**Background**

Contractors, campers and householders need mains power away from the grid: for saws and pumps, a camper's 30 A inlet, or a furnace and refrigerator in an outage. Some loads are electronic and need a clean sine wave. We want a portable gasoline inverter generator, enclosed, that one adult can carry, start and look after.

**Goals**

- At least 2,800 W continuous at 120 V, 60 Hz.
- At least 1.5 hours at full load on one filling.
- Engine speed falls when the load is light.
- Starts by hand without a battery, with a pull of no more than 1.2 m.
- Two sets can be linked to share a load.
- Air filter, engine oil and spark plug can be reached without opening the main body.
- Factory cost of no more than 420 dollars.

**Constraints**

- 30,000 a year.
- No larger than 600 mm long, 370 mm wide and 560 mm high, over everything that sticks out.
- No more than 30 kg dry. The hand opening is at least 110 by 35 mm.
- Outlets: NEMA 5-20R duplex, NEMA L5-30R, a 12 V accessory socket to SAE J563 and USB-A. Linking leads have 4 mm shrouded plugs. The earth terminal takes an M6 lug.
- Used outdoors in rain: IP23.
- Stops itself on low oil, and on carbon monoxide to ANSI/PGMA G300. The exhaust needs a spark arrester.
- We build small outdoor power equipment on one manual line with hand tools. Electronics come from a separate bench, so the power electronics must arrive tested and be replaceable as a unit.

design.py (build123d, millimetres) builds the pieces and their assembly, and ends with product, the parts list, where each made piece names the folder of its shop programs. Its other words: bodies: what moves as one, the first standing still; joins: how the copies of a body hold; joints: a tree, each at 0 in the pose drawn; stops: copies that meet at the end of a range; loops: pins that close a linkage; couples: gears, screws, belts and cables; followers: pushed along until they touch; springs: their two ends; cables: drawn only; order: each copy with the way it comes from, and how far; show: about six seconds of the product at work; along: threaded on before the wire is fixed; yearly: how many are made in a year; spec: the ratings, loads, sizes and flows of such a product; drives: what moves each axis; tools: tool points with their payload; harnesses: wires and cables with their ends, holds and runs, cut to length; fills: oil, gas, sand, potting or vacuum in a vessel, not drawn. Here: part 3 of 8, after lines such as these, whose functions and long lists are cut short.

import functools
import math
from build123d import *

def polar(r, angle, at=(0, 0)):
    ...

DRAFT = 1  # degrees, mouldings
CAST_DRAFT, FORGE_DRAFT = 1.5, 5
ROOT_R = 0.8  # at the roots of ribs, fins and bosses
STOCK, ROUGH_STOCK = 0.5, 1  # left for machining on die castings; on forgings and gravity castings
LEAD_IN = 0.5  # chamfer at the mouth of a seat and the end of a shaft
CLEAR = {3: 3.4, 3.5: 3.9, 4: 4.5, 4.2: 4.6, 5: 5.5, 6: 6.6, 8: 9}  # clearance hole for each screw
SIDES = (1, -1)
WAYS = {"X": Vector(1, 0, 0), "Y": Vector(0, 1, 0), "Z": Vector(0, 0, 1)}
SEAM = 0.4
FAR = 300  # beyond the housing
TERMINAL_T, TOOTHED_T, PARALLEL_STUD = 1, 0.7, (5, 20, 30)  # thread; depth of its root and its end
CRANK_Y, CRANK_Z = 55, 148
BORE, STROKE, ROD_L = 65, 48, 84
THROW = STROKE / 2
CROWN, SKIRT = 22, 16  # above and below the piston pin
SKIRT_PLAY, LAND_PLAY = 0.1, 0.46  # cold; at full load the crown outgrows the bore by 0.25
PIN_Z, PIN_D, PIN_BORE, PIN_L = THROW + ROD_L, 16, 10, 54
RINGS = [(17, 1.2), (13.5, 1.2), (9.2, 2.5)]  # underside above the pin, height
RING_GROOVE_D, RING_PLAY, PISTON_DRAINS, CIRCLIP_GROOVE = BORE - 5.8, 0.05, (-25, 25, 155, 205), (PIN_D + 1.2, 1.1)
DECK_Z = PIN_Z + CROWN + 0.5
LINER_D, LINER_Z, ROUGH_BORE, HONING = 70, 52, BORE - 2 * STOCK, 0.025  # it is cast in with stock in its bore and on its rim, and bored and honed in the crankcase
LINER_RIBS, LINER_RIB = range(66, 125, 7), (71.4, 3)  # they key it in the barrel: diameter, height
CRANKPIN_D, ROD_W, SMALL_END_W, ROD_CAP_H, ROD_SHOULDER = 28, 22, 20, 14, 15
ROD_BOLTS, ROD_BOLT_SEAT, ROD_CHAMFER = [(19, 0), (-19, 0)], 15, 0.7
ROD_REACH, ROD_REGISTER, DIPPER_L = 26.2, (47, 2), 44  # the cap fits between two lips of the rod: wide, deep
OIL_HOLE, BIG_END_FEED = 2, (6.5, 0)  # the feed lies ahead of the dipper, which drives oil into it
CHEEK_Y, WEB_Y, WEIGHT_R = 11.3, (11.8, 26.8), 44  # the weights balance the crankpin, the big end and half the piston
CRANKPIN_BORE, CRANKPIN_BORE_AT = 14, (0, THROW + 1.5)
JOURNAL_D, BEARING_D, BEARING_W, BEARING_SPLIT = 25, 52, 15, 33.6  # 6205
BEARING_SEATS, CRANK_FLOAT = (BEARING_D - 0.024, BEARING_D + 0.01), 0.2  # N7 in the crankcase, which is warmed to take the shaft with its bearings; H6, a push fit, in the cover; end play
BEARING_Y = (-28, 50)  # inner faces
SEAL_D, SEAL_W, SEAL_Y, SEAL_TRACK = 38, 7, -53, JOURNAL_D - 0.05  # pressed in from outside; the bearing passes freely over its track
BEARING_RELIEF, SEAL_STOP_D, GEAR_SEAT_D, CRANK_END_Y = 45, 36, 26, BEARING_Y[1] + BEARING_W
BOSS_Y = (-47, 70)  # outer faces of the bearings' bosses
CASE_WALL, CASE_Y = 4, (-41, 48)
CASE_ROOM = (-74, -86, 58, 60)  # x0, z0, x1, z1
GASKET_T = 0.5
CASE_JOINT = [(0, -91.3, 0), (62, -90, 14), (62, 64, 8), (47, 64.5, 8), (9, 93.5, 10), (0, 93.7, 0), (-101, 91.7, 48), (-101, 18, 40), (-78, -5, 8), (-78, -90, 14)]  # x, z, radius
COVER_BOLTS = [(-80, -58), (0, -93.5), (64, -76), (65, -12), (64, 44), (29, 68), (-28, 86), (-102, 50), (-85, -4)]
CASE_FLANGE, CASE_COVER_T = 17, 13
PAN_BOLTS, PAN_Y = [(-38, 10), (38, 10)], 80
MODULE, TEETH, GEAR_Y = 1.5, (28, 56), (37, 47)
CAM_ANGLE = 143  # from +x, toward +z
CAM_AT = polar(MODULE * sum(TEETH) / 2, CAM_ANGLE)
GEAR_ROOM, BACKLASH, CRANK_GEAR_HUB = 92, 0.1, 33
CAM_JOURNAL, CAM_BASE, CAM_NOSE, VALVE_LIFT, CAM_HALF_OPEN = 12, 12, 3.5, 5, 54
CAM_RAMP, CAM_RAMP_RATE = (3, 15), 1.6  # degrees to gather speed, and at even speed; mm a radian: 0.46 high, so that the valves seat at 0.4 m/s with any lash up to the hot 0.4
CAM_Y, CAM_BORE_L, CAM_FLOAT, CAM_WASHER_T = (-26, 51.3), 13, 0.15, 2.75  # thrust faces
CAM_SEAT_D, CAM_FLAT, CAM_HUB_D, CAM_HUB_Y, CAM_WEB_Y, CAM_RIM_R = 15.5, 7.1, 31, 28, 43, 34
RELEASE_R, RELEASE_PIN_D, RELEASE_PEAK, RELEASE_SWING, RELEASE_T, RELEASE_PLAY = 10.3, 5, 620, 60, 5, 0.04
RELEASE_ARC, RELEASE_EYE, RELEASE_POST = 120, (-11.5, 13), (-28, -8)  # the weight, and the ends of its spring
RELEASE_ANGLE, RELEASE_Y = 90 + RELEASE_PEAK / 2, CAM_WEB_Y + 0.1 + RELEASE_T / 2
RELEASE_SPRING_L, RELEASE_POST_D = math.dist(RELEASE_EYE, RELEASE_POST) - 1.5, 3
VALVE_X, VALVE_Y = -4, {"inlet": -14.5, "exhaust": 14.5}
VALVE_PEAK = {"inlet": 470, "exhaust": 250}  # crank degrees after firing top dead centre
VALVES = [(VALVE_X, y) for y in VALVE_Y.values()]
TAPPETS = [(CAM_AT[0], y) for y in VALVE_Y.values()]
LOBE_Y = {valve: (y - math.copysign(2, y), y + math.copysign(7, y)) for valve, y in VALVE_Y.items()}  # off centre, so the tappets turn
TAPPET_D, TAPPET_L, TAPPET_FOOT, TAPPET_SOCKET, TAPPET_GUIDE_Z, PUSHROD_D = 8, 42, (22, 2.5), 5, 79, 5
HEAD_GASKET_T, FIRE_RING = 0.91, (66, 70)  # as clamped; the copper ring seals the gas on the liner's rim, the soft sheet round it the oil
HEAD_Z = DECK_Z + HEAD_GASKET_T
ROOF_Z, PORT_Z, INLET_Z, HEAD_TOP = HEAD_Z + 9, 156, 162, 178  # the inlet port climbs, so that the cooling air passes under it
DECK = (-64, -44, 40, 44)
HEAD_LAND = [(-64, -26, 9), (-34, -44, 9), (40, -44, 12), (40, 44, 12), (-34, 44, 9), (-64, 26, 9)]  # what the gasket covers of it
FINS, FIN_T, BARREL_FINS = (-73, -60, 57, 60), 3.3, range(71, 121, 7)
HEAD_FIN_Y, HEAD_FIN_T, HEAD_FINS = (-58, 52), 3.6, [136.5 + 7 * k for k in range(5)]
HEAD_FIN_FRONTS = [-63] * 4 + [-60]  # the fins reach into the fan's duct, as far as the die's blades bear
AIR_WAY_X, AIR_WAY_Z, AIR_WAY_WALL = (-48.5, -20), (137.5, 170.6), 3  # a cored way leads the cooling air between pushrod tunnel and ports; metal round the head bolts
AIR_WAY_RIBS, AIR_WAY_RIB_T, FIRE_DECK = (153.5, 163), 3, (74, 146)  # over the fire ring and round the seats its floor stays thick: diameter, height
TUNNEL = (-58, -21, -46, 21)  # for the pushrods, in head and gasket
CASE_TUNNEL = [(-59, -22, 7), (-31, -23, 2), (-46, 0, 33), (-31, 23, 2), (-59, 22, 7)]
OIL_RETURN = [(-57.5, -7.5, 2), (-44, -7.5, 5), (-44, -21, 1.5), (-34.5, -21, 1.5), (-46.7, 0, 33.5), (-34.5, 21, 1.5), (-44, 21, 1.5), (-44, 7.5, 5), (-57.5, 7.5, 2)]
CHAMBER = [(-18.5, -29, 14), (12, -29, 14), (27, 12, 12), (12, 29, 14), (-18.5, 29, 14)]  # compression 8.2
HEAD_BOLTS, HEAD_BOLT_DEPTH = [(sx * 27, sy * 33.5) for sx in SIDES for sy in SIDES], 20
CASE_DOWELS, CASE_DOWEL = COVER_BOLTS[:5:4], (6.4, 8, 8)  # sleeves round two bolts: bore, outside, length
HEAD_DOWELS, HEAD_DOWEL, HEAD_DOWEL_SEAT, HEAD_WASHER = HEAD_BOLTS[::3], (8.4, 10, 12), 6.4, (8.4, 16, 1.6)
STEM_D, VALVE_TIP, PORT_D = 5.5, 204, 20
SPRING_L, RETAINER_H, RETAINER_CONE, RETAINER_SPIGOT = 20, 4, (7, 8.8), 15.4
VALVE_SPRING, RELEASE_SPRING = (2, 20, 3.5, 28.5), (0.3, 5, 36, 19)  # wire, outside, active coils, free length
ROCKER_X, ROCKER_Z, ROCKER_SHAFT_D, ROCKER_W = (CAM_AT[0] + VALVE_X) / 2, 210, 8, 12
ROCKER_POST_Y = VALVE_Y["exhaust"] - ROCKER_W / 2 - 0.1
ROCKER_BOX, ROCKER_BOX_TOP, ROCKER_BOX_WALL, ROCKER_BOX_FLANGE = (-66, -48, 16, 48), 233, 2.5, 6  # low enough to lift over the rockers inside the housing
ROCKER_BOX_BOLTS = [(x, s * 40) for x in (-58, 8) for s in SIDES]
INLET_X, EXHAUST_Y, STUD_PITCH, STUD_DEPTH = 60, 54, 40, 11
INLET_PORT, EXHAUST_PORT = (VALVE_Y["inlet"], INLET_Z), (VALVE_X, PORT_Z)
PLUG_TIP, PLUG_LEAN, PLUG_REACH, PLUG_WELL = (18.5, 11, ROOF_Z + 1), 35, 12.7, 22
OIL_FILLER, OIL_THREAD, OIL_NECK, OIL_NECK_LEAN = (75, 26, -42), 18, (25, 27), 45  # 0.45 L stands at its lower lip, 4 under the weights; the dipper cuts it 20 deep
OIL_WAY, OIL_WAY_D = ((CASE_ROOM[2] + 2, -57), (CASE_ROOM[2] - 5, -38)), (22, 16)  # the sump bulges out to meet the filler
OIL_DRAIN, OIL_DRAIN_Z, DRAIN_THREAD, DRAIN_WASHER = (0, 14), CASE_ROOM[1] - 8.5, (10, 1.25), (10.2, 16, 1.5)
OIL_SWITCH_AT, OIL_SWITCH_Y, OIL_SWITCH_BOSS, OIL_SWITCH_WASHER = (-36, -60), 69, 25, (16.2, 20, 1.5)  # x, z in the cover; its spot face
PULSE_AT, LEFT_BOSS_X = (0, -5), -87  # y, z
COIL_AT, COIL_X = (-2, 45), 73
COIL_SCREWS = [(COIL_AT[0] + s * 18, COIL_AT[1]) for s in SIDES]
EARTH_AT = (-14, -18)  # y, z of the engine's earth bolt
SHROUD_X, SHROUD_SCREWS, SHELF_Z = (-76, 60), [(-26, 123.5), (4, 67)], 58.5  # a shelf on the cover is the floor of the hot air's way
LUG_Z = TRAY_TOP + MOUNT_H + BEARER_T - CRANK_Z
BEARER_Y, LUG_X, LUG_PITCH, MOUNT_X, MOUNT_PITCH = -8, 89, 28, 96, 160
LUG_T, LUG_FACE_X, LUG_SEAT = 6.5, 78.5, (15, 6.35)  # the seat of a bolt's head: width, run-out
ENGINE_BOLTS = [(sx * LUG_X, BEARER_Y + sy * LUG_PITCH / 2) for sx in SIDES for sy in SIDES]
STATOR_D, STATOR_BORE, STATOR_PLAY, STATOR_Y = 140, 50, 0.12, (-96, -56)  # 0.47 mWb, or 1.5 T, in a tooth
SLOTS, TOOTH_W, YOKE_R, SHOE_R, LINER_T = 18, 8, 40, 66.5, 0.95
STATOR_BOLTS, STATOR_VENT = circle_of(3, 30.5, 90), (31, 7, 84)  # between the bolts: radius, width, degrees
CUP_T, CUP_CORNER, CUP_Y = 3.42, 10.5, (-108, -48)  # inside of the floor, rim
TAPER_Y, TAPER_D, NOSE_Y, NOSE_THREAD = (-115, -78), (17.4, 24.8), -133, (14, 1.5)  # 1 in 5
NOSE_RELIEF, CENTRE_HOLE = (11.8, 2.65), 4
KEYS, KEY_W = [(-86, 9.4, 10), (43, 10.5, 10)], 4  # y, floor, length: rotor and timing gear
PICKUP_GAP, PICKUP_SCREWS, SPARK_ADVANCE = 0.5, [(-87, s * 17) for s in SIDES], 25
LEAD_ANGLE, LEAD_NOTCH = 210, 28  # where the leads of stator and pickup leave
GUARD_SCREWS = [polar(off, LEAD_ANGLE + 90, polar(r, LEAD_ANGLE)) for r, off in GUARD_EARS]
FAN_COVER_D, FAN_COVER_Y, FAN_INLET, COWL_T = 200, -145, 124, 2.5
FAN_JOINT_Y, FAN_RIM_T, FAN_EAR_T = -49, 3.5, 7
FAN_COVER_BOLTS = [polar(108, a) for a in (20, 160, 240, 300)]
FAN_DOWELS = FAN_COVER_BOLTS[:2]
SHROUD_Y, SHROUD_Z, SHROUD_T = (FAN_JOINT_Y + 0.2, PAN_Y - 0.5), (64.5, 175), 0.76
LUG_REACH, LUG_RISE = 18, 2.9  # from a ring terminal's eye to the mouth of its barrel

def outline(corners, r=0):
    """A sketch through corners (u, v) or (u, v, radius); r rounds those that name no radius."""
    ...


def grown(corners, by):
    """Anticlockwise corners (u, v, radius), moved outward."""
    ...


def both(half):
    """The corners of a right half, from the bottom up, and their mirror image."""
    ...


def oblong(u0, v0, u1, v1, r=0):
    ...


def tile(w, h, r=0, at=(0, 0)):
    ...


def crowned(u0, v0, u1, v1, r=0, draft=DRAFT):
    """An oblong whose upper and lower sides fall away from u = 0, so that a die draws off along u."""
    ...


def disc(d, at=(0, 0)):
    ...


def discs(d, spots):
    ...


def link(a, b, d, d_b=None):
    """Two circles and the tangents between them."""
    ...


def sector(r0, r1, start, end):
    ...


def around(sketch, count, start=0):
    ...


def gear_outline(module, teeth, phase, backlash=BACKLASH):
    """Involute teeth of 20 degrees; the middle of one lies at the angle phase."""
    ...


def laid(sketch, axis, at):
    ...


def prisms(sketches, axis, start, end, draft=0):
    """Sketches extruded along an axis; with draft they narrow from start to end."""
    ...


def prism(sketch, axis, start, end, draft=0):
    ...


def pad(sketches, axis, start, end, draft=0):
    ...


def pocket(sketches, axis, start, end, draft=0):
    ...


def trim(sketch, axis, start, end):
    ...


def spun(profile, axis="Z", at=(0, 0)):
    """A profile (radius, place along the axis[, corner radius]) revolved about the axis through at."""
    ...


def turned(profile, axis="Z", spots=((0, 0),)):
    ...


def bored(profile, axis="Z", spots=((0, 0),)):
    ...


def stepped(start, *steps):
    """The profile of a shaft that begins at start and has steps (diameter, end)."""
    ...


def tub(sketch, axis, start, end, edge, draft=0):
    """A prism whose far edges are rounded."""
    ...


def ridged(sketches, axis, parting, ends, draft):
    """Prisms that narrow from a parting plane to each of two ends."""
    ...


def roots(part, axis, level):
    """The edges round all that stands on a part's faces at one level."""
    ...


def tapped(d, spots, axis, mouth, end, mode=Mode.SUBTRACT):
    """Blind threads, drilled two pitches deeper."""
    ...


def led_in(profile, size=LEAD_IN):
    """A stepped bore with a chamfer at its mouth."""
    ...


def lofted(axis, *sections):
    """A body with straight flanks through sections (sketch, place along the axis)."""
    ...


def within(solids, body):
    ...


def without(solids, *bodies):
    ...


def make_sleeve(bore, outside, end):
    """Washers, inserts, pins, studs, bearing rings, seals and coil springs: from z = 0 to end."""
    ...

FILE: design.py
def make_ring_terminal(hole, across, barrel=5.5):
    with BuildPart() as p:
        pad([disc(across), tile(barrel - 0.5, 14, 0, (0, -7))], "Z", 0, TERMINAL_T)
        pad(disc(barrel, (0, LUG_RISE)), "Y", -LUG_REACH / 2, -LUG_REACH)
        pocket(disc(hole), "Z", 0, TERMINAL_T)
    return p.part


# ---------------------------------------------------------------- engine

ENGINE = Pos(0, CRANK_Y, CRANK_Z)
PLUG = Pos(*PLUG_TIP) * Rot(0, PLUG_LEAN, 0) * Pos(0, 0, PLUG_REACH)  # the plug's seat
DIPSTICK = Pos(*OIL_FILLER) * Rot(0, OIL_NECK_LEAN, 0)  # the oil filler's mouth


def wider(box, by, r):
    return oblong(box[0] - by, box[1] - by, box[2] + by, box[3] + by, r)


def studs(port):
    return [(port[0] + s * STUD_PITCH / 2, port[1]) for s in SIDES]


def port_flange(port, d=30, ear=13):
    """The oval two-bolt flange of carburettor and exhaust."""
    spread = math.degrees(math.acos((d - ear) / STUD_PITCH))
    right, left = studs(port)
    arcs = [(ear / 2, right, -spread, spread), (d / 2, port, spread, 180 - spread), (ear / 2, left, 180 - spread, 180 + spread), (d / 2, port, 180 + spread, 360 - spread)]
    spots = [[polar(r, a, at) for a in (start, (start + end) / 2, end)] for r, at, start, end in arcs]
    return Face(Wire([edge for k, arc in enumerate(spots) for edge in (Edge.make_line(spots[k - 1][2], arc[0]), Edge.make_three_point_arc(*arc))]))


def fan_cover_ears():
    return [link(at, (0.9 * at[0], 0.9 * at[1]), 14, 14.5) for at in FAN_COVER_BOLTS]


def oil_way(by=0):
    return link(*OIL_WAY, *(d + 2 * by for d in OIL_WAY_D))


def joint_face():
    """The outline at which crankcase and cover meet, with a boss at each bolt."""
    roots = [(x - math.copysign(9, x), z) if x else (x, z + 6) for x, z in COVER_BOLTS]
    return (outline(CASE_JOINT) + oil_way(CASE_WALL) + [link(at, root, 13, 14) for at, root in zip(COVER_BOLTS, roots)]).face()


def joint_opening():
    """The room inside that outline: sump, crank room and timing gear."""
    return (wider(CASE_ROOM, 0, 10) + disc(GEAR_ROOM, CAM_AT) + oil_way()).face()


def joint_hollow(edge):
    """What is cored out of the flanges behind the barrel, inside that edge."""
    rest = [oblong(-FAR, -FAR, FAR, CASE_ROOM[3] + 4), disc(GEAR_ROOM + 7, CAM_AT), *(link(at, (at[0] - 5, CAM_AT[1]), 13) for at in COVER_BOLTS[5:7])]
    return (edge - rest).faces().sort_by(SortBy.AREA)[-1]


def under_fins():
    return crowned(-FAR / 2, -FAR, FAR / 2, CASE_ROOM[3] + 2.5)


def gable(ridge, flat, draft=0.75):
    """A slab across y whose one face is flat, and whose other falls away from a ridge on x = 0."""
    half = FAN_COVER_D * 0.7
    eaves = ridge + math.copysign(half * math.tan(math.radians(draft)), flat - ridge)
    return prism(outline([(-half, flat), (half, flat), (half, eaves), (0, ridge), (-half, eaves)]), "Z", -FAR, FAR)


def main_bore(end):
    """The bearing's seat and the relief behind it at the front (0) or rear (1), as (diameter, floor)."""
    way = SIDES[1 - end]
    floor = BEARING_Y[end] + way * BEARING_W + end * CRANK_FLOAT
    return [(BEARING_SEATS[end], floor), (BEARING_RELIEF, floor + way)]


def main_core(end):
    """That bore as it is cast: open to the seal at the front, blind at the rear."""
    way, profile = SIDES[1 - end], [(0, BEARING_Y[end])]
    for d, floor in [main_bore(end)[0], *([] if end else [(SEAL_STOP_D, SEAL_Y - 2 * STOCK)])]:
        profile += [(d / 2 - 0.3, profile[-1][1]), (d / 2 - 0.9, floor - way * STOCK)]
    return [*profile, (0, profile[-1][1])]


def cam_bore(face):
    """A thrust face, and the reamed bearing behind it."""
    way = math.copysign(1, face)
    return spun(stepped(face - way, (CAM_JOURNAL + 10, face), (CAM_JOURNAL, face + way * (CAM_BORE_L - 0.5)), (CAM_JOURNAL - 0.5, face + way * CAM_BORE_L)), "Y", CAM_AT)


def case_rooms():
    """What the rear die half forms inside the crankcase; the liner's foot is backed up to the front wall."""
    back = CASE_Y[1] + STOCK
    hollow = prism(joint_hollow(outline(grown(CASE_JOINT, -CASE_WALL))), "Y", back, back - CASE_FLANGE + CASE_WALL, 3) - prism(disc(LINER_D + 8), "Z", 0, DECK_Z)
    dimples = prisms(discs(4, [(-46, 88.5), (-38, 88.5), (37, 66)]), "Y", back, back - 12, 3)
    foot = prism(link((0, 0), (0, -LINER_D / 2), LINER_D + 4, LINER_D + 5.5), "Z", 0, DECK_Z) & prism(oblong(-FAR, LINER_Z - 1.5, FAR, FAR), "Y", LINER_D / 2 + 2, -FAR, -DRAFT / 2)
    crank_room = tub(wider(CASE_ROOM, 0, 10), "Y", back, CASE_Y[0] + CASE_WALL, 3, DRAFT) - foot
    return [hollow.solid(), *dimples, crank_room.solid(), tub(disc(GEAR_ROOM, CAM_AT), "Y", back, GEAR_Y[0] - 1, 1.5, 3), tub(oil_way(), "Y", back, OIL_FILLER[1] - 11, 3, CAST_DRAFT)]


def foot_pockets():
    """They core that backing out from the front, in two steps."""
    return [prism(link((s * x0, LINER_Z + 5), (s * x1, LINER_Z + 5), wide), "Y", CASE_Y[0], floor, 3) for s in SIDES for x0, x1, wide, floor in ((21, 32, 6, -34), (27, 31.9, 5.5, -28))]


def barrel_cores():
    """What the upper slide forms: the mandrel that carries the liner, the pushrod tunnel with its oil return, and leads for the drills."""
    top, low = DECK_Z + STOCK, CASE_ROOM[3] - 3
    return [prism(disc(ROUGH_BORE), "Z", top, LINER_Z - 3), prism(outline(CASE_TUNNEL), "Z", top, TAPPET_GUIDE_Z, 1.4),
            *prisms([outline(OIL_RETURN), *discs(TAPPET_D - 0.8, TAPPETS)], "Z", TAPPET_GUIDE_Z, low, 1.8), *prisms(discs(6.6, HEAD_BOLTS), "Z", top, DECK_Z - HEAD_BOLT_DEPTH - 1, CAST_DRAFT)]


def barrel_fin(ahead, rear):
    """Its corners are cut back where the die's blades would be too deep."""
    left, right = FINS[::2]
    return outline([(left, -26, 8), (left + 46, ahead, 30), (0, ahead - 1, 0), (right, ahead, 37), (right, rear, 37), (0, rear + 1, 0), (left + 46, rear, 30), (left, rear - 33, 8)])


def oil_neck():
    """It leans out of the side wall, and is webbed to it above."""
    d, long = OIL_NECK
    return (DIPSTICK * prism(link((0, 0), (-20, 0), d, d + 1), "Z", STOCK, -long, -CAST_DRAFT)) & prism(tile(FAR, FAR), "X", CASE_ROOM[2], FAR)


def lug_seat(y):
    return [(y + s * LUG_SEAT[0] / 2, LUG_Z + LUG_T + LUG_SEAT[1] / 2) for s in SIDES]


def crankcase_casting():
    """Die halves part along y; slides form the two sides and the barrel's inside."""
    front, back, rim, top = CASE_Y[0], CASE_Y[1] + STOCK, FAN_JOINT_Y - STOCK, DECK_Z + STOCK
    (x0, z0, x1, z1), inside = (c + math.copysign(CASE_WALL, c) for c in CASE_ROOM), CASE_Y[0] + CASE_WALL
    with BuildPart() as p:
        # Bell that carries the fan cover, open to the fins
        bell = (disc(FAN_COVER_D + 0.6) + fan_cover_ears()) & under_fins()
        add(prism(bell.face(), "Y", inside + 0.5, rim, CAST_DRAFT) & gable(inside + 0.5, rim))
        add(tub(disc(FAN_COVER_D - 2 * FAN_RIM_T), "Y", rim, front, 1.5, 3), mode=Mode.SUBTRACT)
        pocket(tile(10, LEAD_NOTCH, 0, (FAN_COVER_D / 2 - 2, 0)).rotate(Axis.Z, LEAD_ANGLE), "Y", rim, front, 3)
        pad([link(at, (at[0] - 5, at[1]), 10.5) for at in PICKUP_SCREWS], "Y", front, rim, 3)
        # Box, joint flange and feet
        pad(crowned(x0, z0, x1, z1, 14, 0.95), "Y", back - 2, front + 0.2, DRAFT)
        add(prism(joint_face(), "Y", back, 0) & gable(back - CASE_FLANGE, back))
        for wall in (x0, x1):
            root, toe = wall - math.copysign(12, wall), math.copysign(LUG_X + 10, wall)
            pad(tile(LUG_PITCH + 22, LUG_T + 2.6, 1.5, (BEARER_Y, LUG_Z + LUG_T / 2)), "X", root, toe, DRAFT)
            add(lofted("X", (tile(4.4, 30, 0, (BEARER_Y, LUG_Z + 18)), root), (tile(2.4, 5, 0, (BEARER_Y, LUG_Z + 5.5)), toe)))
        # Barrel, tunnel, deck and fins
        pad([disc(LINER_D + 9), crowned(DECK[0] + 1, -26, 1, 26, 11)], "Z", z1 - 3, top)
        pad(oblong(-30, 24, 0, CASE_Y[1] - CASE_FLANGE + 2), "Z", z1 - 3, BARREL_FINS[3])
        x, y = HEAD_BOLTS[0]
        pad(around(crowned(-x - 7, y - 8.5, x + 7, y + 6.5, 5), 2), "Z", BARREL_FINS[5], top)
        for levels, ahead, rear in ((BARREL_FINS[:2], CUP_Y[1] + 4, CASE_Y[1] - 2), (BARREL_FINS[2:4], FINS[1], CASE_Y[1] - 2), (BARREL_FINS[4:], *FINS[1::2])):  # the upper ones reach over rotor and cover
            fins = ridged([tile(FAR, FIN_T, 0, (0, z)) for z in levels], "X", 0, FINS[::2], 0.75)
            add(within(fins, prism(barrel_fin(ahead, rear), "Z", 0, top)))
        add(prism(crowned(*DECK, 9), "Z", z1, top) & prism(crowned(DECK[0] - 1, DECK_Z - 5, DECK[2] + 1, FAR), "Y", -FAR, FAR))
        with BuildPart():  # bosses
            for x in SHROUD_X:
                pad(discs(8, SHROUD_SCREWS), "X", x, math.copysign(25, x), -DRAFT)
            pad(discs(11, [*COIL_SCREWS, EARTH_AT]), "X", COIL_X, CASE_ROOM[2], -2)
            pad(disc(12, PULSE_AT), "X", LEFT_BOSS_X, CASE_ROOM[0], -2)
            add([oil_neck(), prism(oil_way(CASE_WALL), "Y", back, 0) & gable(OIL_FILLER[1] - 16, back)])
            pad(disc(DRAIN_WASHER[1] + 2, OIL_DRAIN), "Z", OIL_DRAIN_Z - STOCK, CASE_ROOM[1], -3)
        add(case_rooms() + foot_pockets(), mode=Mode.SUBTRACT)
        with BuildPart():  # bosses in the front wall
            spigot, boss = STATOR_BORE / 2 + STOCK, BEARING_D / 2 + CASE_WALL
            turned([(0, STATOR_Y[1] - 4), (spigot - 0.2, STATOR_Y[1] - 4), (spigot + 0.3, BOSS_Y[0], 1.5), (boss, BOSS_Y[0], 1.5), (boss + 0.4, front), (boss + 0.5, inside), (boss, BEARING_Y[0], 1), (0, BEARING_Y[0])], "Y")
            pad([link(at, (0.75 * at[0], 0.75 * at[1]), 11.5, 4.5) for at in STATOR_BOLTS], "Y", front, STATOR_Y[1] - STOCK, 2)
            boss = CAM_JOURNAL / 2 + CASE_WALL
            turned([(0, front - 2), (boss, front - 2, 1), (boss + 0.5, inside), (boss, CAM_Y[0] + STOCK), (0, CAM_Y[0] + STOCK)], "Y", [CAM_AT])
            (x, z), sump = GUARD_SCREWS[::-1]  # the lead guard's threads are blind: one in a boss beside the case, one in a boss within it
            pad(oblong(inside - 2.5, z - 4.3, BEARING_Y[0], z + 4.3, 1.5), "X", x - 4.5, x0 + 2, -2)
            add(tub(link(sump, (CASE_ROOM[0] + 2, sump[1]), 9.5), "Y", inside, BEARING_Y[0], 2, 3))
        with BuildPart(mode=Mode.SUBTRACT):  # cored holes
            turned(main_core(0), "Y")
            pad(discs(3.2, GUARD_SCREWS), "Y", front, front + 8, 3)
            pad(disc(SEAL_D - 0.6), "Y", SEAL_Y - SEAL_W, SEAL_Y - STOCK, 3)
            pad(disc(CAM_JOURNAL - 0.8, CAM_AT), "Y", CAM_Y[0] + STOCK, CAM_Y[0] - CAM_BORE_L + STOCK, 2.5)
            pad(discs(4.7, COVER_BOLTS), "Y", back, back - 13, 2.5)
            pad(discs(4.9, STATOR_BOLTS), "Y", STATOR_Y[1] - STOCK, STATOR_Y[1] + 12, 2.5)
            pad(discs(4.7, FAN_COVER_BOLTS) + discs(3.9, PICKUP_SCREWS), "Y", rim, front + 1, 3)
            pad(discs(3.9, [*COIL_SCREWS, EARTH_AT]), "X", COIL_X, COIL_X - 11, 3)
            pad(disc(5.2, PULSE_AT), "X", LEFT_BOSS_X, CASE_ROOM[0] - 1.5, 3)
            pad(disc(10, (OIL_FILLER[1], OIL_FILLER[2] - 1)), "X", OIL_FILLER[0] + 8, OIL_FILLER[0] - 8, 3)
        add(barrel_cores(), mode=Mode.SUBTRACT)
        bored([(0, LINER_Z), *liner_profiles(STOCK)[0], (0, top)])
    return p.part


def make_crankcase():
    (front, back), spigot = CASE_Y, (STATOR_BORE - STATOR_PLAY) / 2
    with BuildPart() as p:
        add(crankcase_casting())
        with BuildPart(mode=Mode.SUBTRACT):  # from the cover's side
            pad(oblong(-FAR, -FAR, FAR, BARREL_FINS[4] - FIN_T), "Y", back, FAR)
            turned(led_in(stepped(BEARING_Y[0], *main_bore(0))), "Y")
            add(cam_bore(CAM_Y[0]))
            tapped(6, COVER_BOLTS, "Y", back, back - 13, Mode.ADD)
            pad(discs(CASE_DOWEL[1] - 0.03, CASE_DOWELS), "Y", back, back - 3)
        with BuildPart(mode=Mode.SUBTRACT):  # from the alternator's side
            add(spun([(spigot, -FAR), (spigot, STATOR_Y[1]), (YOKE_R, STATOR_Y[1]), (YOKE_R, FAN_JOINT_Y), (FAR, FAN_JOINT_Y), (FAR, -FAR)], "Y") & prism(under_fins(), "Y", -FAR, 0))
            turned(led_in(stepped(SEAL_Y - SEAL_W, (SEAL_D, SEAL_Y))), "Y")
            tapped(6, STATOR_BOLTS, "Y", STATOR_Y[1], STATOR_Y[1] + 13.5, Mode.ADD)
            tapped(4, GUARD_SCREWS, "Y", front, front + 8.6, Mode.ADD)
            pad(discs(6, FAN_COVER_BOLTS) + discs(5, PICKUP_SCREWS), "Y", FAN_JOINT_Y, front + CASE_WALL + 1)
            pad(discs(CASE_DOWEL[1] - 0.03, FAN_DOWELS), "Y", FAN_JOINT_Y, FAN_JOINT_Y + 3)
        with BuildPart(mode=Mode.SUBTRACT):  # from the deck
            pad(tile(FAR, FAR), "Z", DECK_Z, FAR)
            pad(disc(BORE), "Z", DECK_Z, LINER_Z - 3)
            pad(discs(TAPPET_D, TAPPETS), "Z", LINER_Z, TAPPET_GUIDE_Z)
            tapped(8, HEAD_BOLTS, "Z", DECK_Z, DECK_Z - HEAD_BOLT_DEPTH, Mode.ADD)
            pad(discs(HEAD_DOWEL[1] - 0.03, HEAD_DOWELS), "Z", DECK_Z, DECK_Z - 5)
        with BuildPart(mode=Mode.SUBTRACT):  # feet and oil drain
            pad([oblong(s * LUG_FACE_X, front + 6, s * FAR, 20) for s in SIDES], "Z", LUG_Z, -FAR)
            pad(discs(CLEAR[8], ENGINE_BOLTS), "Z", LUG_Z, LUG_Z + LUG_T + 2)
            turned(stepped(OIL_DRAIN_Z - 1, (DRAIN_WASHER[1] + 4, OIL_DRAIN_Z), (DRAIN_THREAD[0], CASE_ROOM[1] + 2)), "Z", [OIL_DRAIN])
        with BuildPart(mode=Mode.SUBTRACT):  # from the sides
            for x, y in ENGINE_BOLTS:
                pad(link(*lug_seat(y), LUG_SEAT[1]), "X", x - math.copysign(9, x), 2 * x)
            for x in SHROUD_X:
                tapped(4, SHROUD_SCREWS, "X", x, x - math.copysign(11, x), Mode.ADD)
            tapped(5, COIL_SCREWS, "X", COIL_X, COIL_X - 10.5, Mode.ADD)
            tapped(6, [EARTH_AT], "X", COIL_X, COIL_X - 10.5, Mode.ADD)
            pad(disc(6, PULSE_AT), "X", CASE_ROOM[0] + 4, LEFT_BOSS_X)
            add(DIPSTICK * spun(stepped(2 * STOCK, (OIL_NECK[0] + 2, 0), (OIL_THREAD, 3 - OIL_NECK[1]), (OIL_THREAD - 2.5, -OIL_NECK[1]))))
    return p.part


def make_case_gasket():
    with BuildPart() as p:
        pad([joint_face(), *discs(15.5, CASE_DOWELS)], "Z", 0, GASKET_T)
        pocket((joint_opening() - discs(15.5, COVER_BOLTS)).face(), "Z", 0, GASKET_T)
        pocket(discs(CLEAR[6], COVER_BOLTS), "Z", 0, GASKET_T)
        pocket(discs(CASE_DOWEL[1] + 0.3, CASE_DOWELS), "Z", 0, GASKET_T)
    return p.part


def crankcase_cover_casting():
    face = CASE_Y[1] + GASKET_T - STOCK
    top, boss, end = face + STOCK + CASE_COVER_T, BEARING_D / 2 + CASE_WALL, BOSS_Y[1]
    floor, cam_boss = top - 3.5, CAM_JOURNAL / 2 + CASE_WALL
    with BuildPart() as p:
        pad(joint_face(), "Y", face, top, CAST_DRAFT)
        pad(around(link((boss - 2, 0), (50, 0), 3.4), 6, CAM_ANGLE), "Y", top, top + 5, 3)
        pad(disc(OIL_SWITCH_BOSS, OIL_SWITCH_AT), "Y", top, OIL_SWITCH_Y + STOCK, 3)
        fillet(roots(p, "Y", top), ROOT_R)
        pad(oblong(SHROUD_X[0], SHELF_Z - 3.6, SHROUD_X[1], SHELF_Z, 1.2), "Y", top, PAN_Y - SEAM, 2)
        pad([link(at, (0.7 * at[0], 0.7 * at[1]), 13, 6) for at in PAN_BOLTS], "Y", top, end - 3, 2)
        pad(discs(12.5, PAN_BOLTS), "Y", end - 3, PAN_Y, 2)
        add(tub(joint_opening(), "Y", face, floor, 2 * ROOT_R, 3), mode=Mode.SUBTRACT)
        pocket(joint_hollow(oblong(-78, 0, 44, FAR)), "Y", top, face + 5.5, 3)
        turned([(0, BEARING_Y[1]), (boss, BEARING_Y[1], 1), (boss + 0.5, floor), (boss + 0.5, top), (boss, end, 2), (0, end)], "Y")
        turned([(0, CAM_Y[1] - STOCK), (cam_boss, CAM_Y[1] - STOCK), (cam_boss + 0.4, floor), (cam_boss + 0.4, top), (cam_boss, CAM_Y[1] + 17, 2), (0, CAM_Y[1] + 17)], "Y", [CAM_AT])
        with BuildPart(mode=Mode.SUBTRACT):  # cored holes
            turned(main_core(1), "Y")
            pad(disc(14, OIL_SWITCH_AT), "Y", OIL_SWITCH_Y + STOCK, floor, 3)
            pad(disc(CAM_JOURNAL - 0.8, CAM_AT), "Y", CAM_Y[1] - STOCK, CAM_Y[1] + CAM_BORE_L - STOCK, 2.5)
            pad(discs(6.2, COVER_BOLTS), "Y", face, top, 2.5)
            pad(discs(4.7, PAN_BOLTS), "Y", PAN_Y, PAN_Y - 12, 2.5)
            pad(discs(7, PAN_BOLTS), "Y", floor, top + 0.5, 5)
    return p.part


def make_crankcase_cover():
    face = CASE_Y[1] + GASKET_T
    with BuildPart() as p:
        add(crankcase_cover_casting())
        pocket(tile(FAR, FAR), "Y", face, 0)
        with BuildPart(mode=Mode.SUBTRACT):  # machined holes and seats
            turned(led_in(stepped(BEARING_Y[1], *main_bore(1))), "Y")
            add(cam_bore(CAM_Y[1]))
            pad(discs(CLEAR[6], COVER_BOLTS), "Y", face, PAN_Y)
            pad(discs(CASE_DOWEL[1] + 0.03, CASE_DOWELS), "Y", face, face + 5.5)
            tapped(6, PAN_BOLTS, "Y", PAN_Y, PAN_Y - 12, Mode.ADD)
            pad(disc(OIL_SWITCH_BOSS, OIL_SWITCH_AT), "Y", OIL_SWITCH_Y, PAN_Y)
            pad(disc(16, OIL_SWITCH_AT), "Y", OIL_SWITCH_Y, face)
    return p.part


def liner_profiles(stock=0):
    """Outside and bore, from the lower end: finished, or with the stock that it has when it is cast in."""
    r, (crest, high), bore, top = LINER_D / 2, LINER_RIB, BORE / 2 - stock, DECK_Z + stock
    ribs = [corner for z in LINER_RIBS for corner in ((r, z), (crest / 2, z), (crest / 2, z + high), (r, z + high))]
    return [(r, LINER_Z), *ribs, (r, top)], [(bore, LINER_Z), *([(bore, top)] if stock else [(bore, top - 0.3), (bore + 0.3, top)])]


def cylinder_liner(stock):
    outside, bore = liner_profiles(stock)
    with BuildPart() as p:
        turned(outside + bore[::-1])
    return p.part


def make_cylinder_liner():
    return cylinder_liner(0)


def crank_ends(stock=0):
    """The turned profiles of the crankshaft, each from its end to its shoulder."""
    seat, gear = (d / 2 + 0.005 + stock for d in (JOURNAL_D, GEAR_SEAT_D))
    track, (small, large), nose, step = SEAL_TRACK / 2 + stock, TAPER_Y, NOSE_THREAD[0] / 2, BEARING_Y[0] - BEARING_W
    return ([(nose - 1.2, NOSE_Y), (nose, NOSE_Y + 1.2), (nose, small), (TAPER_D[0] / 2 + stock, small), (TAPER_D[1] / 2 + stock, large), (track, large + 1), (track, step - 2), (seat, step),
             (seat, BEARING_Y[0], 0.6), (17, BEARING_Y[0])],
            [(seat - stock / 2 - LEAD_IN, CRANK_END_Y), (seat, CRANK_END_Y - 1.5), (seat, BEARING_Y[1]), (gear, BEARING_Y[1] - 1.5), (gear, GEAR_Y[0], 0.6), (17, GEAR_Y[0])])


def crankpin_profile():
    r = CRANKPIN_D / 2 - 0.025
    return [(r + 4.5, -CHEEK_Y), (r, -CHEEK_Y, 1), (r, CHEEK_Y, 1), (r + 4.5, CHEEK_Y)]


def turn_end(profile, axis="Y"):
    """Takes a forged shaft down to a profile that runs from its end, and gives the end a centre hole."""
    end, way = profile[0][1], math.copysign(1, profile[0][1] - profile[-1][1])
    centre = [(0, end - way * CENTRE_HOLE * math.sqrt(3) / 2), (CENTRE_HOLE / 2, end)]
    bored([*centre, *profile, (profile[-1][0], end + 5 * way), (0, end + 5 * way)], axis)


def lozenge(y0, y1):
    """A slab across y with the draft of a forging whose dies part on x = 0."""
    fall = 50 * math.tan(math.radians(FORGE_DRAFT - 1))
    return prism(outline(both([(0, y0), (50, y0 + fall), (50, y1 - fall), (0, y1)])), "Z", -50, 50)


def crankshaft_forging():
    """The dies part on x = 0."""
    (inner, outer), r, pin = WEB_Y, JOURNAL_D / 2 + ROUGH_STOCK, CRANKPIN_D / 2 + ROUGH_STOCK
    rim = [polar(WEIGHT_R, a) for a in (188, 270, 352)]
    weight = Face(Wire([Edge.make_three_point_arc(*rim), *Wire.make_polygon([rim[2], (16, 7), (-16, 7), rim[0]], close=False).edges()]))
    weight = weight.fillet_2d(4, [v for v in weight.vertices() if v.Y < 0])
    with BuildPart() as p:
        for s in SIDES:
            arm = prism(link((0, 0), (0, THROW), 42, 38), "Y", 0, s * 30) & lozenge(*sorted((-s * 20, s * 31.5))).rotate(Axis.X, s * 19)
            add(within([prism(weight, "Y", 0, s * 30) + arm], lozenge(*sorted((s * inner, s * outer)))))
        turned([(0, -16), (pin + 3, -16), (pin + 2.6, -10.4), (pin, -9.4, 2), (pin, 9.4, 2), (pin + 2.6, 10.4), (pin + 3, 16), (0, 16)], "Y", [(0, THROW)])
        turned([(0, NOSE_Y - 3), (8.4, NOSE_Y - 3), (r, TAPER_Y[1]), (r, BEARING_Y[0] - 2.2, 2), (16.2, BEARING_Y[0] - 1), (16.5, -20), (0, -20)], "Y")
        turned([(0, 20), (16.2, 20), (16.2, GEAR_Y[0] + 1), (r + 0.6, GEAR_Y[0] + 2.2, 2), (r + 0.2, CRANK_END_Y + 3), (0, CRANK_END_Y + 3)], "Y")
        add(lozenge(NOSE_Y - 1.8, CRANK_END_Y + 2), mode=Mode.INTERSECT)
    return p.part


def keyway_ends(y, long):
    return [(0, y + s * (long - KEY_W) / 2) for s in SIDES]


def make_crankshaft():
    d, wide = NOSE_RELIEF
    with BuildPart() as p:
        add(crankshaft_forging())
        for profile in crank_ends():
            turn_end(profile)
        bored([(d / 2, TAPER_Y[0] - wide), (d, TAPER_Y[0] - wide), (d, TAPER_Y[0]), (d / 2, TAPER_Y[0])], "Y")
        bored(crankpin_profile(), "Y", [(0, THROW)])
        pocket(disc(CRANKPIN_BORE, CRANKPIN_BORE_AT), "Y", -WEB_Y[1], WEB_Y[1])
        for y, floor, long in KEYS:
            pocket(link(*keyway_ends(y, long), KEY_W), "Z", floor, JOURNAL_D / 2 + 1)
    return p.part


def make_key():  # DIN 6885 A, 4 x 4
    with BuildPart() as p:
        pad(link(*keyway_ends(0, KEYS[0][2]), KEY_W), "Z", 0, KEY_W)
    return p.part


def timing_mark(at):
    bored([(0, GEAR_Y[1]), (1.1, GEAR_Y[1]), (0.7, GEAR_Y[1] - 0.4), (0, GEAR_Y[1] - 0.4)], "Y", [at])


def crank_gear_bore(stock):
    return (disc(GEAR_SEAT_D - 0.02 - 2 * stock) + oblong(-KEY_W / 2, 0, KEY_W / 2, KEYS[1][1] + KEY_W + 0.2)).face()

def crank_gear_blank(stock):
    with BuildPart() as p:
        pad(gear_outline(MODULE, TEETH[0], CAM_ANGLE), "Y", *GEAR_Y)
        pad(disc(CRANK_GEAR_HUB), "Y", GEAR_Y[1], BEARING_Y[1])
        pocket(crank_gear_bore(stock), "Y", GEAR_Y[0], BEARING_Y[1])
        bored(led_in(stepped(GEAR_Y[0], (GEAR_SEAT_D - 1, BEARING_Y[1])), 1.2), "Y")
        timing_mark(polar(18.5, CAM_ANGLE))
    return p.part


def make_crank_gear():
    return crank_gear_blank(0)


def cam_gear_bore():
    """The flat sets the timing; the decompressor's pin lies in the notch."""
    notch = link((CAM_SEAT_D / 2 - 2, 0), (RELEASE_R, 0), RELEASE_PIN_D + 0.1).rotate(Axis.Z, RELEASE_ANGLE)
    return ((disc(CAM_SEAT_D) & oblong(-CAM_SEAT_D, -CAM_FLAT, CAM_SEAT_D, CAM_SEAT_D)) + notch).face()


def release_post():
    return disc(RELEASE_POST_D - 0.05, RELEASE_POST).rotate(Axis.Z, RELEASE_ANGLE)


def cam_gear_teeth():
    return gear_outline(MODULE, TEETH[1], CAM_ANGLE + 180 + 180 / TEETH[1])


def make_cam_gear():
    with BuildPart() as p:
        pad(cam_gear_teeth(), "Y", *GEAR_Y)
        pad(disc(CAM_HUB_D), "Y", GEAR_Y[0], CAM_HUB_Y)
        pocket(disc(2 * CAM_RIM_R), "Y", GEAR_Y[1], CAM_WEB_Y)
        pocket([cam_gear_bore(), release_post()], "Y", CAM_HUB_Y, GEAR_Y[1])
        timing_mark(polar(CAM_RIM_R + 3.5, CAM_ANGLE + 180))
    return p.part


def release_tab():
    return link(RELEASE_EYE, polar(19, RELEASE_ARC - 5), 3.4)


def decompressor(stock):
    """Drawn about the camshaft, with its pin on +x; stock is left on the pin for grinding."""
    pin, inner, outer = (RELEASE_R, 0), RELEASE_R - RELEASE_PIN_D / 2, CAM_RIM_R - RELEASE_R
    tail = outline([(inner, 0), (inner, -1.6, RELEASE_PIN_D / 2), (30, -12), (30, 0)]) & disc(2 * outer)
    tip, root = LOBE_Y["exhaust"][1] + 0.4, VALVE_Y["exhaust"] + TAPPET_FOOT[0] / 2 + 0.5
    with BuildPart() as p:
        pad((sector(inner, outer, 0, RELEASE_ARC) + tail).face(), "Y", RELEASE_Y - RELEASE_T / 2, RELEASE_Y + RELEASE_T / 2, DRAFT / 2)
        pad(release_tab(), "Y", RELEASE_Y - 0.6, RELEASE_Y + 0.6)
        pocket(disc(1.4, RELEASE_EYE), "Y", RELEASE_Y - 1, RELEASE_Y + 1)
        pad(disc(RELEASE_PIN_D - RELEASE_PLAY + 2 * stock, pin), "Y", RELEASE_Y - RELEASE_T / 2, tip)
        pocket(oblong(0, 0.25, 20, 5), "Y", tip, root)
    return p.part


def make_decompressor():
    return decompressor(0)


def make_spring_post():  # DIN 1469 C
    neck = RELEASE_Y - GEAR_Y[0]
    with BuildPart() as p:
        turned(stepped(0, (RELEASE_POST_D, neck - 0.4), (1.5, neck + 0.4), (RELEASE_POST_D, 12)))
    return p.part


def coil_spring(sizes, length):  # drawn as the sleeve that its coils fill when fitted
    wire, outside, *_ = sizes
    return make_sleeve(outside - 2 * wire, outside, length)


def make_decompressor_spring():
    return coil_spring(RELEASE_SPRING, RELEASE_SPRING_L)


def lobe(angle):
    """A cam of tangent arcs for a flat tappet, its nose at that angle: on each side a lead-in, a ramp and a flank."""
    (gather, even), nose = CAM_RAMP, Vector(CAM_BASE + VALVE_LIFT - CAM_NOSE, 0)
    turns, way = [CAM_HALF_OPEN + even + gather, CAM_HALF_OPEN + even, CAM_HALF_OPEN], lambda a: Vector(polar(1, a))
    throw = CAM_RAMP_RATE / math.sin(math.radians(gather))
    back = throw * math.cos(math.radians(gather)) - CAM_RAMP_RATE * math.tan(math.radians(even / 2))
    radii, centres = [CAM_BASE + throw, CAM_BASE + throw - back], [way(turns[0]) * -throw, way(turns[1]) * back - way(turns[0]) * throw]
    foot = centres[1] + way(CAM_HALF_OPEN) * radii[1]
    radii.append(((foot - nose).length ** 2 - CAM_NOSE ** 2) / (2 * ((foot - nose).dot(way(CAM_HALF_OPEN)) - CAM_NOSE)))
    centres.append(foot - way(CAM_HALF_OPEN) * radii[2])
    turns.append(math.degrees(math.atan2(-centres[2].Y, nose.X - centres[2].X)))
    rise = [[polar(r, a, tuple(centre)) for a in (start, (start + end) / 2, end)] for r, centre, start, end in zip(radii, centres, turns, turns[1:])]
    fall = [[(u, -v) for u, v in reversed(arc)] for arc in reversed(rise)]
    arcs = [*rise, (rise[2][2], (CAM_BASE + VALVE_LIFT, 0), fall[0][0]), *fall, (fall[2][2], (-CAM_BASE, 0), rise[0][0])]
    return Face(Wire([Edge.make_three_point_arc(*arc) for arc in arcs])).rotate(Axis.Z, angle)


def cam_ends(stock=0):
    """The turned profiles of the camshaft, each from its end."""
    journal, seat = CAM_JOURNAL / 2 - 0.02 + stock, CAM_SEAT_D / 2 + 0.015 + stock
    front, back, long = CAM_Y[0] + CAM_FLOAT, CAM_Y[1] - CAM_FLOAT, CAM_BORE_L - 1
    return ([(journal - LEAD_IN, front - long), (journal, front - long + 1), (journal, front), (11, front)],
            [(journal - LEAD_IN, back + long), (journal, back + long - 1), (journal, back - CAM_WASHER_T), (seat - 0.2, back - CAM_WASHER_T), (seat, back - CAM_WASHER_T - 0.6),
             (seat, LOBE_Y["exhaust"][1]), (20, LOBE_Y["exhaust"][1])])


def cam_lobe(valve):
    return lobe(90 + VALVE_PEAK[valve] / 2)


def camshaft_forging():
    """The dies part on z = 0; each lobe is forged as an eccentric."""
    (front, *_, thrust), (rear, *_) = ([y for _, y in profile] for profile in cam_ends())
    journal, seat, core, (near, far) = CAM_JOURNAL / 2 + ROUGH_STOCK, CAM_SEAT_D / 2 + ROUGH_STOCK, 7.5, LOBE_Y["exhaust"]
    with BuildPart() as p:
        turned([(0, front - 3), (journal, front - 3), (journal, thrust - 2, 2), (10, thrust - 1), (10, -near), (core, 3 - near, 3),
                (core, near - 3, 3), (10, near), (10, far + 1), (seat, far + 4, 2), (seat - 0.2, GEAR_Y[1] + 2), (journal, GEAR_Y[1] + 6, 2), (journal, rear + 3), (0, rear + 3)], "Y")
        add(lozenge(front - 1.6, rear + 1.6).rotate(Axis.Y, 90), mode=Mode.INTERSECT)
        for side, ends in zip(SIDES, ((-far - 0.9, 0.9 - near), (near - 0.9, far + 2))):
            add(prism(disc(2 * CAM_BASE + 7.8, (side * VALVE_LIFT / 2, 0)), "Y", -FAR, FAR) & lozenge(*ends).rotate(Axis.Y, 90))
    return p.part


def make_camshaft():
    with BuildPart() as p:
        add(camshaft_forging())
        for profile in cam_ends():
            turn_end(profile)
        pocket(oblong(-CAM_SEAT_D, -CAM_SEAT_D, CAM_SEAT_D, -CAM_FLAT), "Y", CAM_HUB_Y, CAM_Y[1])
        for valve, ends in LOBE_Y.items():
            pocket((disc(50) - cam_lobe(valve)).face(), "Y", min(ends) - 1, max(ends) + 1)
    return p.part


def big_end(way, shoulder):
    """The upper (1) or lower (-1) half of the big end, as forged; the dies part on y = 0."""
    joint, reach = -ROD_REGISTER[1] - 1.4 if way > 0 else 1.6, ROD_REACH
    ring = (disc(CRANKPIN_D + 11) - disc(CRANKPIN_D - 3)) & oblong(-reach, joint, reach, way * 30)
    lugs = outline([(-reach, joint), (reach, joint), (reach, way * shoulder, 2.5), (-reach, way * shoulder, 2.5)]) - disc(CRANKPIN_D + 5)
    add(ridged(ring.face(), "Y", 0, [s * (ROD_W / 2 + ROUGH_STOCK) for s in SIDES], FORGE_DRAFT))
    add(ridged(list(lugs.faces()), "Y", 0, (-7, 7), FORGE_DRAFT))


def machine_big_end(way):
    """The joint with its register; rod and cap are then bolted together, faced and bored as one, and stay a pair."""
    r, half, (wide, deep) = CRANKPIN_D / 2, ROD_W / 2, ROD_REGISTER
    x, z = (wide / 2, -deep) if way > 0 else (wide / 2 - 0.005, -deep - 0.2)
    trim(outline(both([(x, 0), (x, z), (FAR, z), (FAR, way * FAR)])), "Y", -half, half)
    bored([(0, -half), (r + ROD_CHAMFER, -half), (r, ROD_CHAMFER - half), (r, half - ROD_CHAMFER), (r + ROD_CHAMFER, half), (0, half)], "Y")


def connecting_rod_forging():
    with BuildPart() as p:
        big_end(1, ROD_SHOULDER)
        add(ridged(outline([(-14, 14.5), (14, 14.5), (11.5, 24, 20), (8, ROD_L), (-8, ROD_L), (-11.5, 24, 20)]), "Y", 0, (-6, 6), FORGE_DRAFT))
        add(ridged(disc(PIN_D + 9.5, (0, ROD_L)), "Y", 0, [s * (SMALL_END_W / 2 + ROUGH_STOCK) for s in SIDES], FORGE_DRAFT))
        add([tub(link((0, 28), (0, ROD_L - 20), 14, 10), "Y", s * 6, s * 2, 2, 7) for s in SIDES], mode=Mode.SUBTRACT)
    return p.part


def make_connecting_rod():
    """Drawn about the crankpin."""
    with BuildPart() as p:
        add(connecting_rod_forging())
        machine_big_end(1)
        for s in SIDES:
            pocket(disc(2 * PIN_D, (0, ROD_L)), "Y", s * SMALL_END_W / 2, s * ROD_W)
        pocket(disc(PIN_D + 0.03, (0, ROD_L)), "Y", -ROD_W, ROD_W)
        pocket(discs(6, ROD_BOLTS), "Z", 0, ROD_SHOULDER)
        pocket(disc(OIL_HOLE), "Z", ROD_L, ROD_L + PIN_D)
    return p.part


def rod_cap_forging():
    with BuildPart() as p:
        big_end(-1, ROD_CAP_H + ROUGH_STOCK)
        add(ridged(link((0, -19), (0, 2.5 - DIPPER_L), 9, 5), "Y", 0, (-2.5, 2.5), FORGE_DRAFT))  # oil dipper
    return p.part


def make_rod_cap():
    with BuildPart() as p:
        add(rod_cap_forging())
        machine_big_end(-1)
        bored(stepped(-30, (ROD_BOLT_SEAT, -ROD_CAP_H), (6.1, 0)), "Z", ROD_BOLTS)
        pocket(disc(OIL_HOLE, BIG_END_FEED), "Z", 0, -30)
    return p.part


def piston_room():
    """The inside of the piston, between its pin bosses."""
    low, roof, r = -SKIRT - ROUGH_STOCK, CROWN - 5, BORE / 2
    gap = prism(tile(2 * BORE, SMALL_END_W + 2.8), "Z", low, CROWN, 2)
    bosses = without([prism(link((0, 0), (0, CROWN), PIN_D + 8, PIN_D + 11), "Y", -BORE, BORE)], gap)
    return without([spun([(0, low), (r - 2.6, low), (r - 3.3, 0, 8), (r - 6, 7, 4), (r - 6.5, roof, 3), (0, roof)])], *bosses)[0]


def piston_profile():
    r, land, step = (BORE - SKIRT_PLAY) / 2, (BORE - LAND_PLAY) / 2, RINGS[2][0] - 1.2
    return [(r - LEAD_IN, -SKIRT), (r, 1 - SKIRT), (r, step - 1), (land, step), (land, CROWN)]


def piston_casting():
    """The crown is cast thick: it feeds the casting, and the chuck holds it."""
    with BuildPart() as p:
        pad(disc(BORE + 1.5 * ROUGH_STOCK), "Z", -SKIRT - ROUGH_STOCK, CROWN + 6, -DRAFT)
        add(piston_room(), mode=Mode.SUBTRACT)
    return p.part


def make_piston():
    """Drawn about its pin."""
    r, (z, high), (clip_d, clip_w) = BORE / 2, RINGS[2], CIRCLIP_GROOVE
    with BuildPart() as p:
        turned([(0, -SKIRT), *piston_profile(), (0, CROWN)])
        add(piston_room(), mode=Mode.SUBTRACT)
        add([prism(disc(OIL_HOLE, (0, z + high / 2)), "X", r - 9, r).rotate(Axis.Z, a) for a in PISTON_DRAINS], mode=Mode.SUBTRACT)
        for z, high in RINGS:
            bored([(RING_GROOVE_D / 2, z), (BORE, z), (BORE, z + high + RING_PLAY), (RING_GROOVE_D / 2, z + high + RING_PLAY)])
        pocket(disc(PIN_D + 0.01), "Y", -BORE, BORE)
        for s in SIDES:
            pocket(disc(clip_d), "Y", s * PIN_L / 2, s * (PIN_L / 2 + clip_w))
    return p.part


def pin_profile():
    r = PIN_D / 2
    return [(r - 0.3, 0), (r, LEAD_IN), (r, PIN_L - LEAD_IN), (r - 0.3, PIN_L)]


def make_piston_pin():
    with BuildPart() as p:
        turned([(PIN_BORE / 2, 0), *pin_profile(), (PIN_BORE / 2, PIN_L)])
    return p.part


def make_valve_spring():
    return coil_spring(VALVE_SPRING, SPRING_L)  # 68 N shut, 110 N open


def make_head_gasket():
    with BuildPart() as p:
        pad(outline(HEAD_LAND), "Z", 0, HEAD_GASKET_T)
        pocket([disc(FIRE_RING[1] + 0.1), wider(TUNNEL, 0, 5), *discs(HEAD_DOWEL[1] + 0.3, HEAD_BOLTS)], "Z", 0, HEAD_GASKET_T)
    return p.part


def make_fire_ring():
    return make_sleeve(*FIRE_RING, HEAD_GASKET_T)


def port_run(d, start, end, rise):
    """A round duct along x, which climbs so much in its first part."""
    knee = start + 4 * rise
    return lofted("X", (disc(d, (0, PORT_Z)), start), *((disc(d, (0, PORT_Z + rise)), x) for x in ((knee, end) if rise else (end,))))


def head_ports(beyond=0):
    """Each port turns from its valve to its flange."""
    bend = PORT_D / 2 + 0.5
    def port(long, rise):
        elbow = Solid.revolve(laid(disc(PORT_D).rotate(Axis.Z, 180), "Z", PORT_Z - bend), 90, Axis((bend, 0, PORT_Z - bend), WAYS["Y"]))
        return (prism(disc(PORT_D), "Z", ROOF_Z - beyond, PORT_Z - bend) + elbow + port_run(PORT_D, bend, long + ROUGH_STOCK + beyond, rise)).solid()
    return [Pos(*VALVES[0]) * port(INLET_X - VALVE_X, INLET_Z - PORT_Z), Pos(*VALVES[1]) * Rot(0, 0, 90) * port(EXHAUST_Y - VALVE_Y["exhaust"], 0)]


def head_rooms():
    """Combustion chamber and pushrod tunnel."""
    low = HEAD_Z - ROUGH_STOCK
    return [tub(outline(CHAMBER), "Z", low, ROOF_Z, 0.8, 3), tub(wider(TUNNEL, 0, 5), "Z", low, HEAD_TOP - 5, 0.8, DRAFT)]


def head_air_way():
    """A sand core, with a print at each end: in at the front, round the head bolts, along both ports and out beside the exhaust flange."""
    (outer, hot), (x, y), r = AIR_WAY_X, HEAD_BOLTS[0], CLEAR[8] / 2 + AIR_WAY_WALL
    cool, knee = TUNNEL[2] + 3.5, TUNNEL[3] - 1
    half = lambda s, end: [(hot, s * (y - r), 4), (-x - r, s * (y - r), r), (-x - r, end), (outer, end), (outer, s * (knee + cool - outer), 6), (cool, s * knee, 6)]
    way = prism(outline(half(1, HEAD_FIN_Y[1] + 14) + half(-1, HEAD_FIN_FRONTS[0] - 14)[::-1]), "Z", *AIR_WAY_Z)
    ribs = prisms([link((1 - knee, z), (knee - 1, z), AIR_WAY_RIB_T) for z in AIR_WAY_RIBS], "X", outer, 0)
    return (way - ribs - prism(disc(FIRE_DECK[0]), "Z", HEAD_Z, FIRE_DECK[1])).solid()


def cylinder_head_casting():
    """The die's halves form deck and top; two slides, which meet at the inlet port, form the fins."""
    low, top, parting = HEAD_Z - ROUGH_STOCK, HEAD_TOP + ROUGH_STOCK, INLET_PORT[0]
    plan = lambda x0, y0, x1, y1, r: prism(Pos(0, parting) * crowned(y0 - parting, -x1, y1 - parting, -x0, r).rotate(Axis.Z, 90), "Z", low, top)
    layer = lambda z0, z1, front=HEAD_FIN_Y[0]: ridged(oblong(-FAR, z0, FAR, z1), "Y", parting, (front, HEAD_FIN_Y[1]), 0.65)
    x, y = (c + 7.5 for c in HEAD_BOLTS[0])
    with BuildPart() as p:
        add(within(layer(low - 5, HEAD_FINS[0] + HEAD_FIN_T / 2), plan(*DECK, 9)))
        add(within(layer(HEAD_FINS[-1] + 5.2, top + 5), plan(*ROCKER_BOX[:2], DECK[2], ROCKER_BOX[3], 8)))
        add(within(layer(HEAD_FINS[-1] + 5.2, SHROUD_Z[1] - 1.4), plan(FINS[0] - 1.2, HEAD_FIN_Y[0] + 4, FINS[2] + 1.2, HEAD_FIN_Y[1], 4)))  # the top fin roofs the cooling air's way
        for z, front in zip(HEAD_FINS, HEAD_FIN_FRONTS):
            add(within(layer(z - HEAD_FIN_T / 2, z + HEAD_FIN_T / 2, front), plan(FINS[0], front, FINS[2], HEAD_FIN_Y[1], 18)))
        add(ridged([tile(12, 12, 1, (ROCKER_BOX_BOLTS[k][0], HEAD_FINS[-1] + 4.5)) for k in (0, 2)], "Y", parting, (1 - ROCKER_BOX[3], ROCKER_BOX[3] - 1), 0.6))  # under the valve cover's bolts
        add(plan(TUNNEL[0] - 3.5, -29, 0, 29, 12))
        pad(outline([(x + 3, -y, 7), (x + 4, parting), (x + 3, y, 7), (-x - 2, y), (-x - 2, -y)]), "Z", low, top)
        pad([Pos(parting, 0) * crowned(-half, z, half, INLET_Z + 9) for half, z in ((12, HEAD_FINS[2]), (26, HEAD_FINS[3]))] + [disc(PORT_D + 7, INLET_PORT)], "X", x - 5, INLET_X - 3.5)
        pad(port_flange(INLET_PORT), "X", INLET_X - 4, INLET_X + ROUGH_STOCK)
        pad([port_flange(EXHAUST_PORT)], "Y", EXHAUST_Y + ROUGH_STOCK, 30, -DRAFT)
        pad([oblong(-x - 1, z, VALVE_X + half, SHROUD_Z[1] - 3) for half, z in ((24, HEAD_FINS[1]), (28, HEAD_FINS[2]))], "Y", 30, HEAD_FIN_Y[1], DRAFT)
        add(tub(tile(18, 2 * ROCKER_POST_Y + 4.4, 2, (ROCKER_X, 0)), "Z", top, ROCKER_Z + 8, 0.5, 2))
        add([*head_rooms(), *head_ports(), head_air_way()], mode=Mode.SUBTRACT)
    return p.part


def rocker_post():
    return tile(20, 2 * ROCKER_POST_Y, 0, (ROCKER_X, 0))
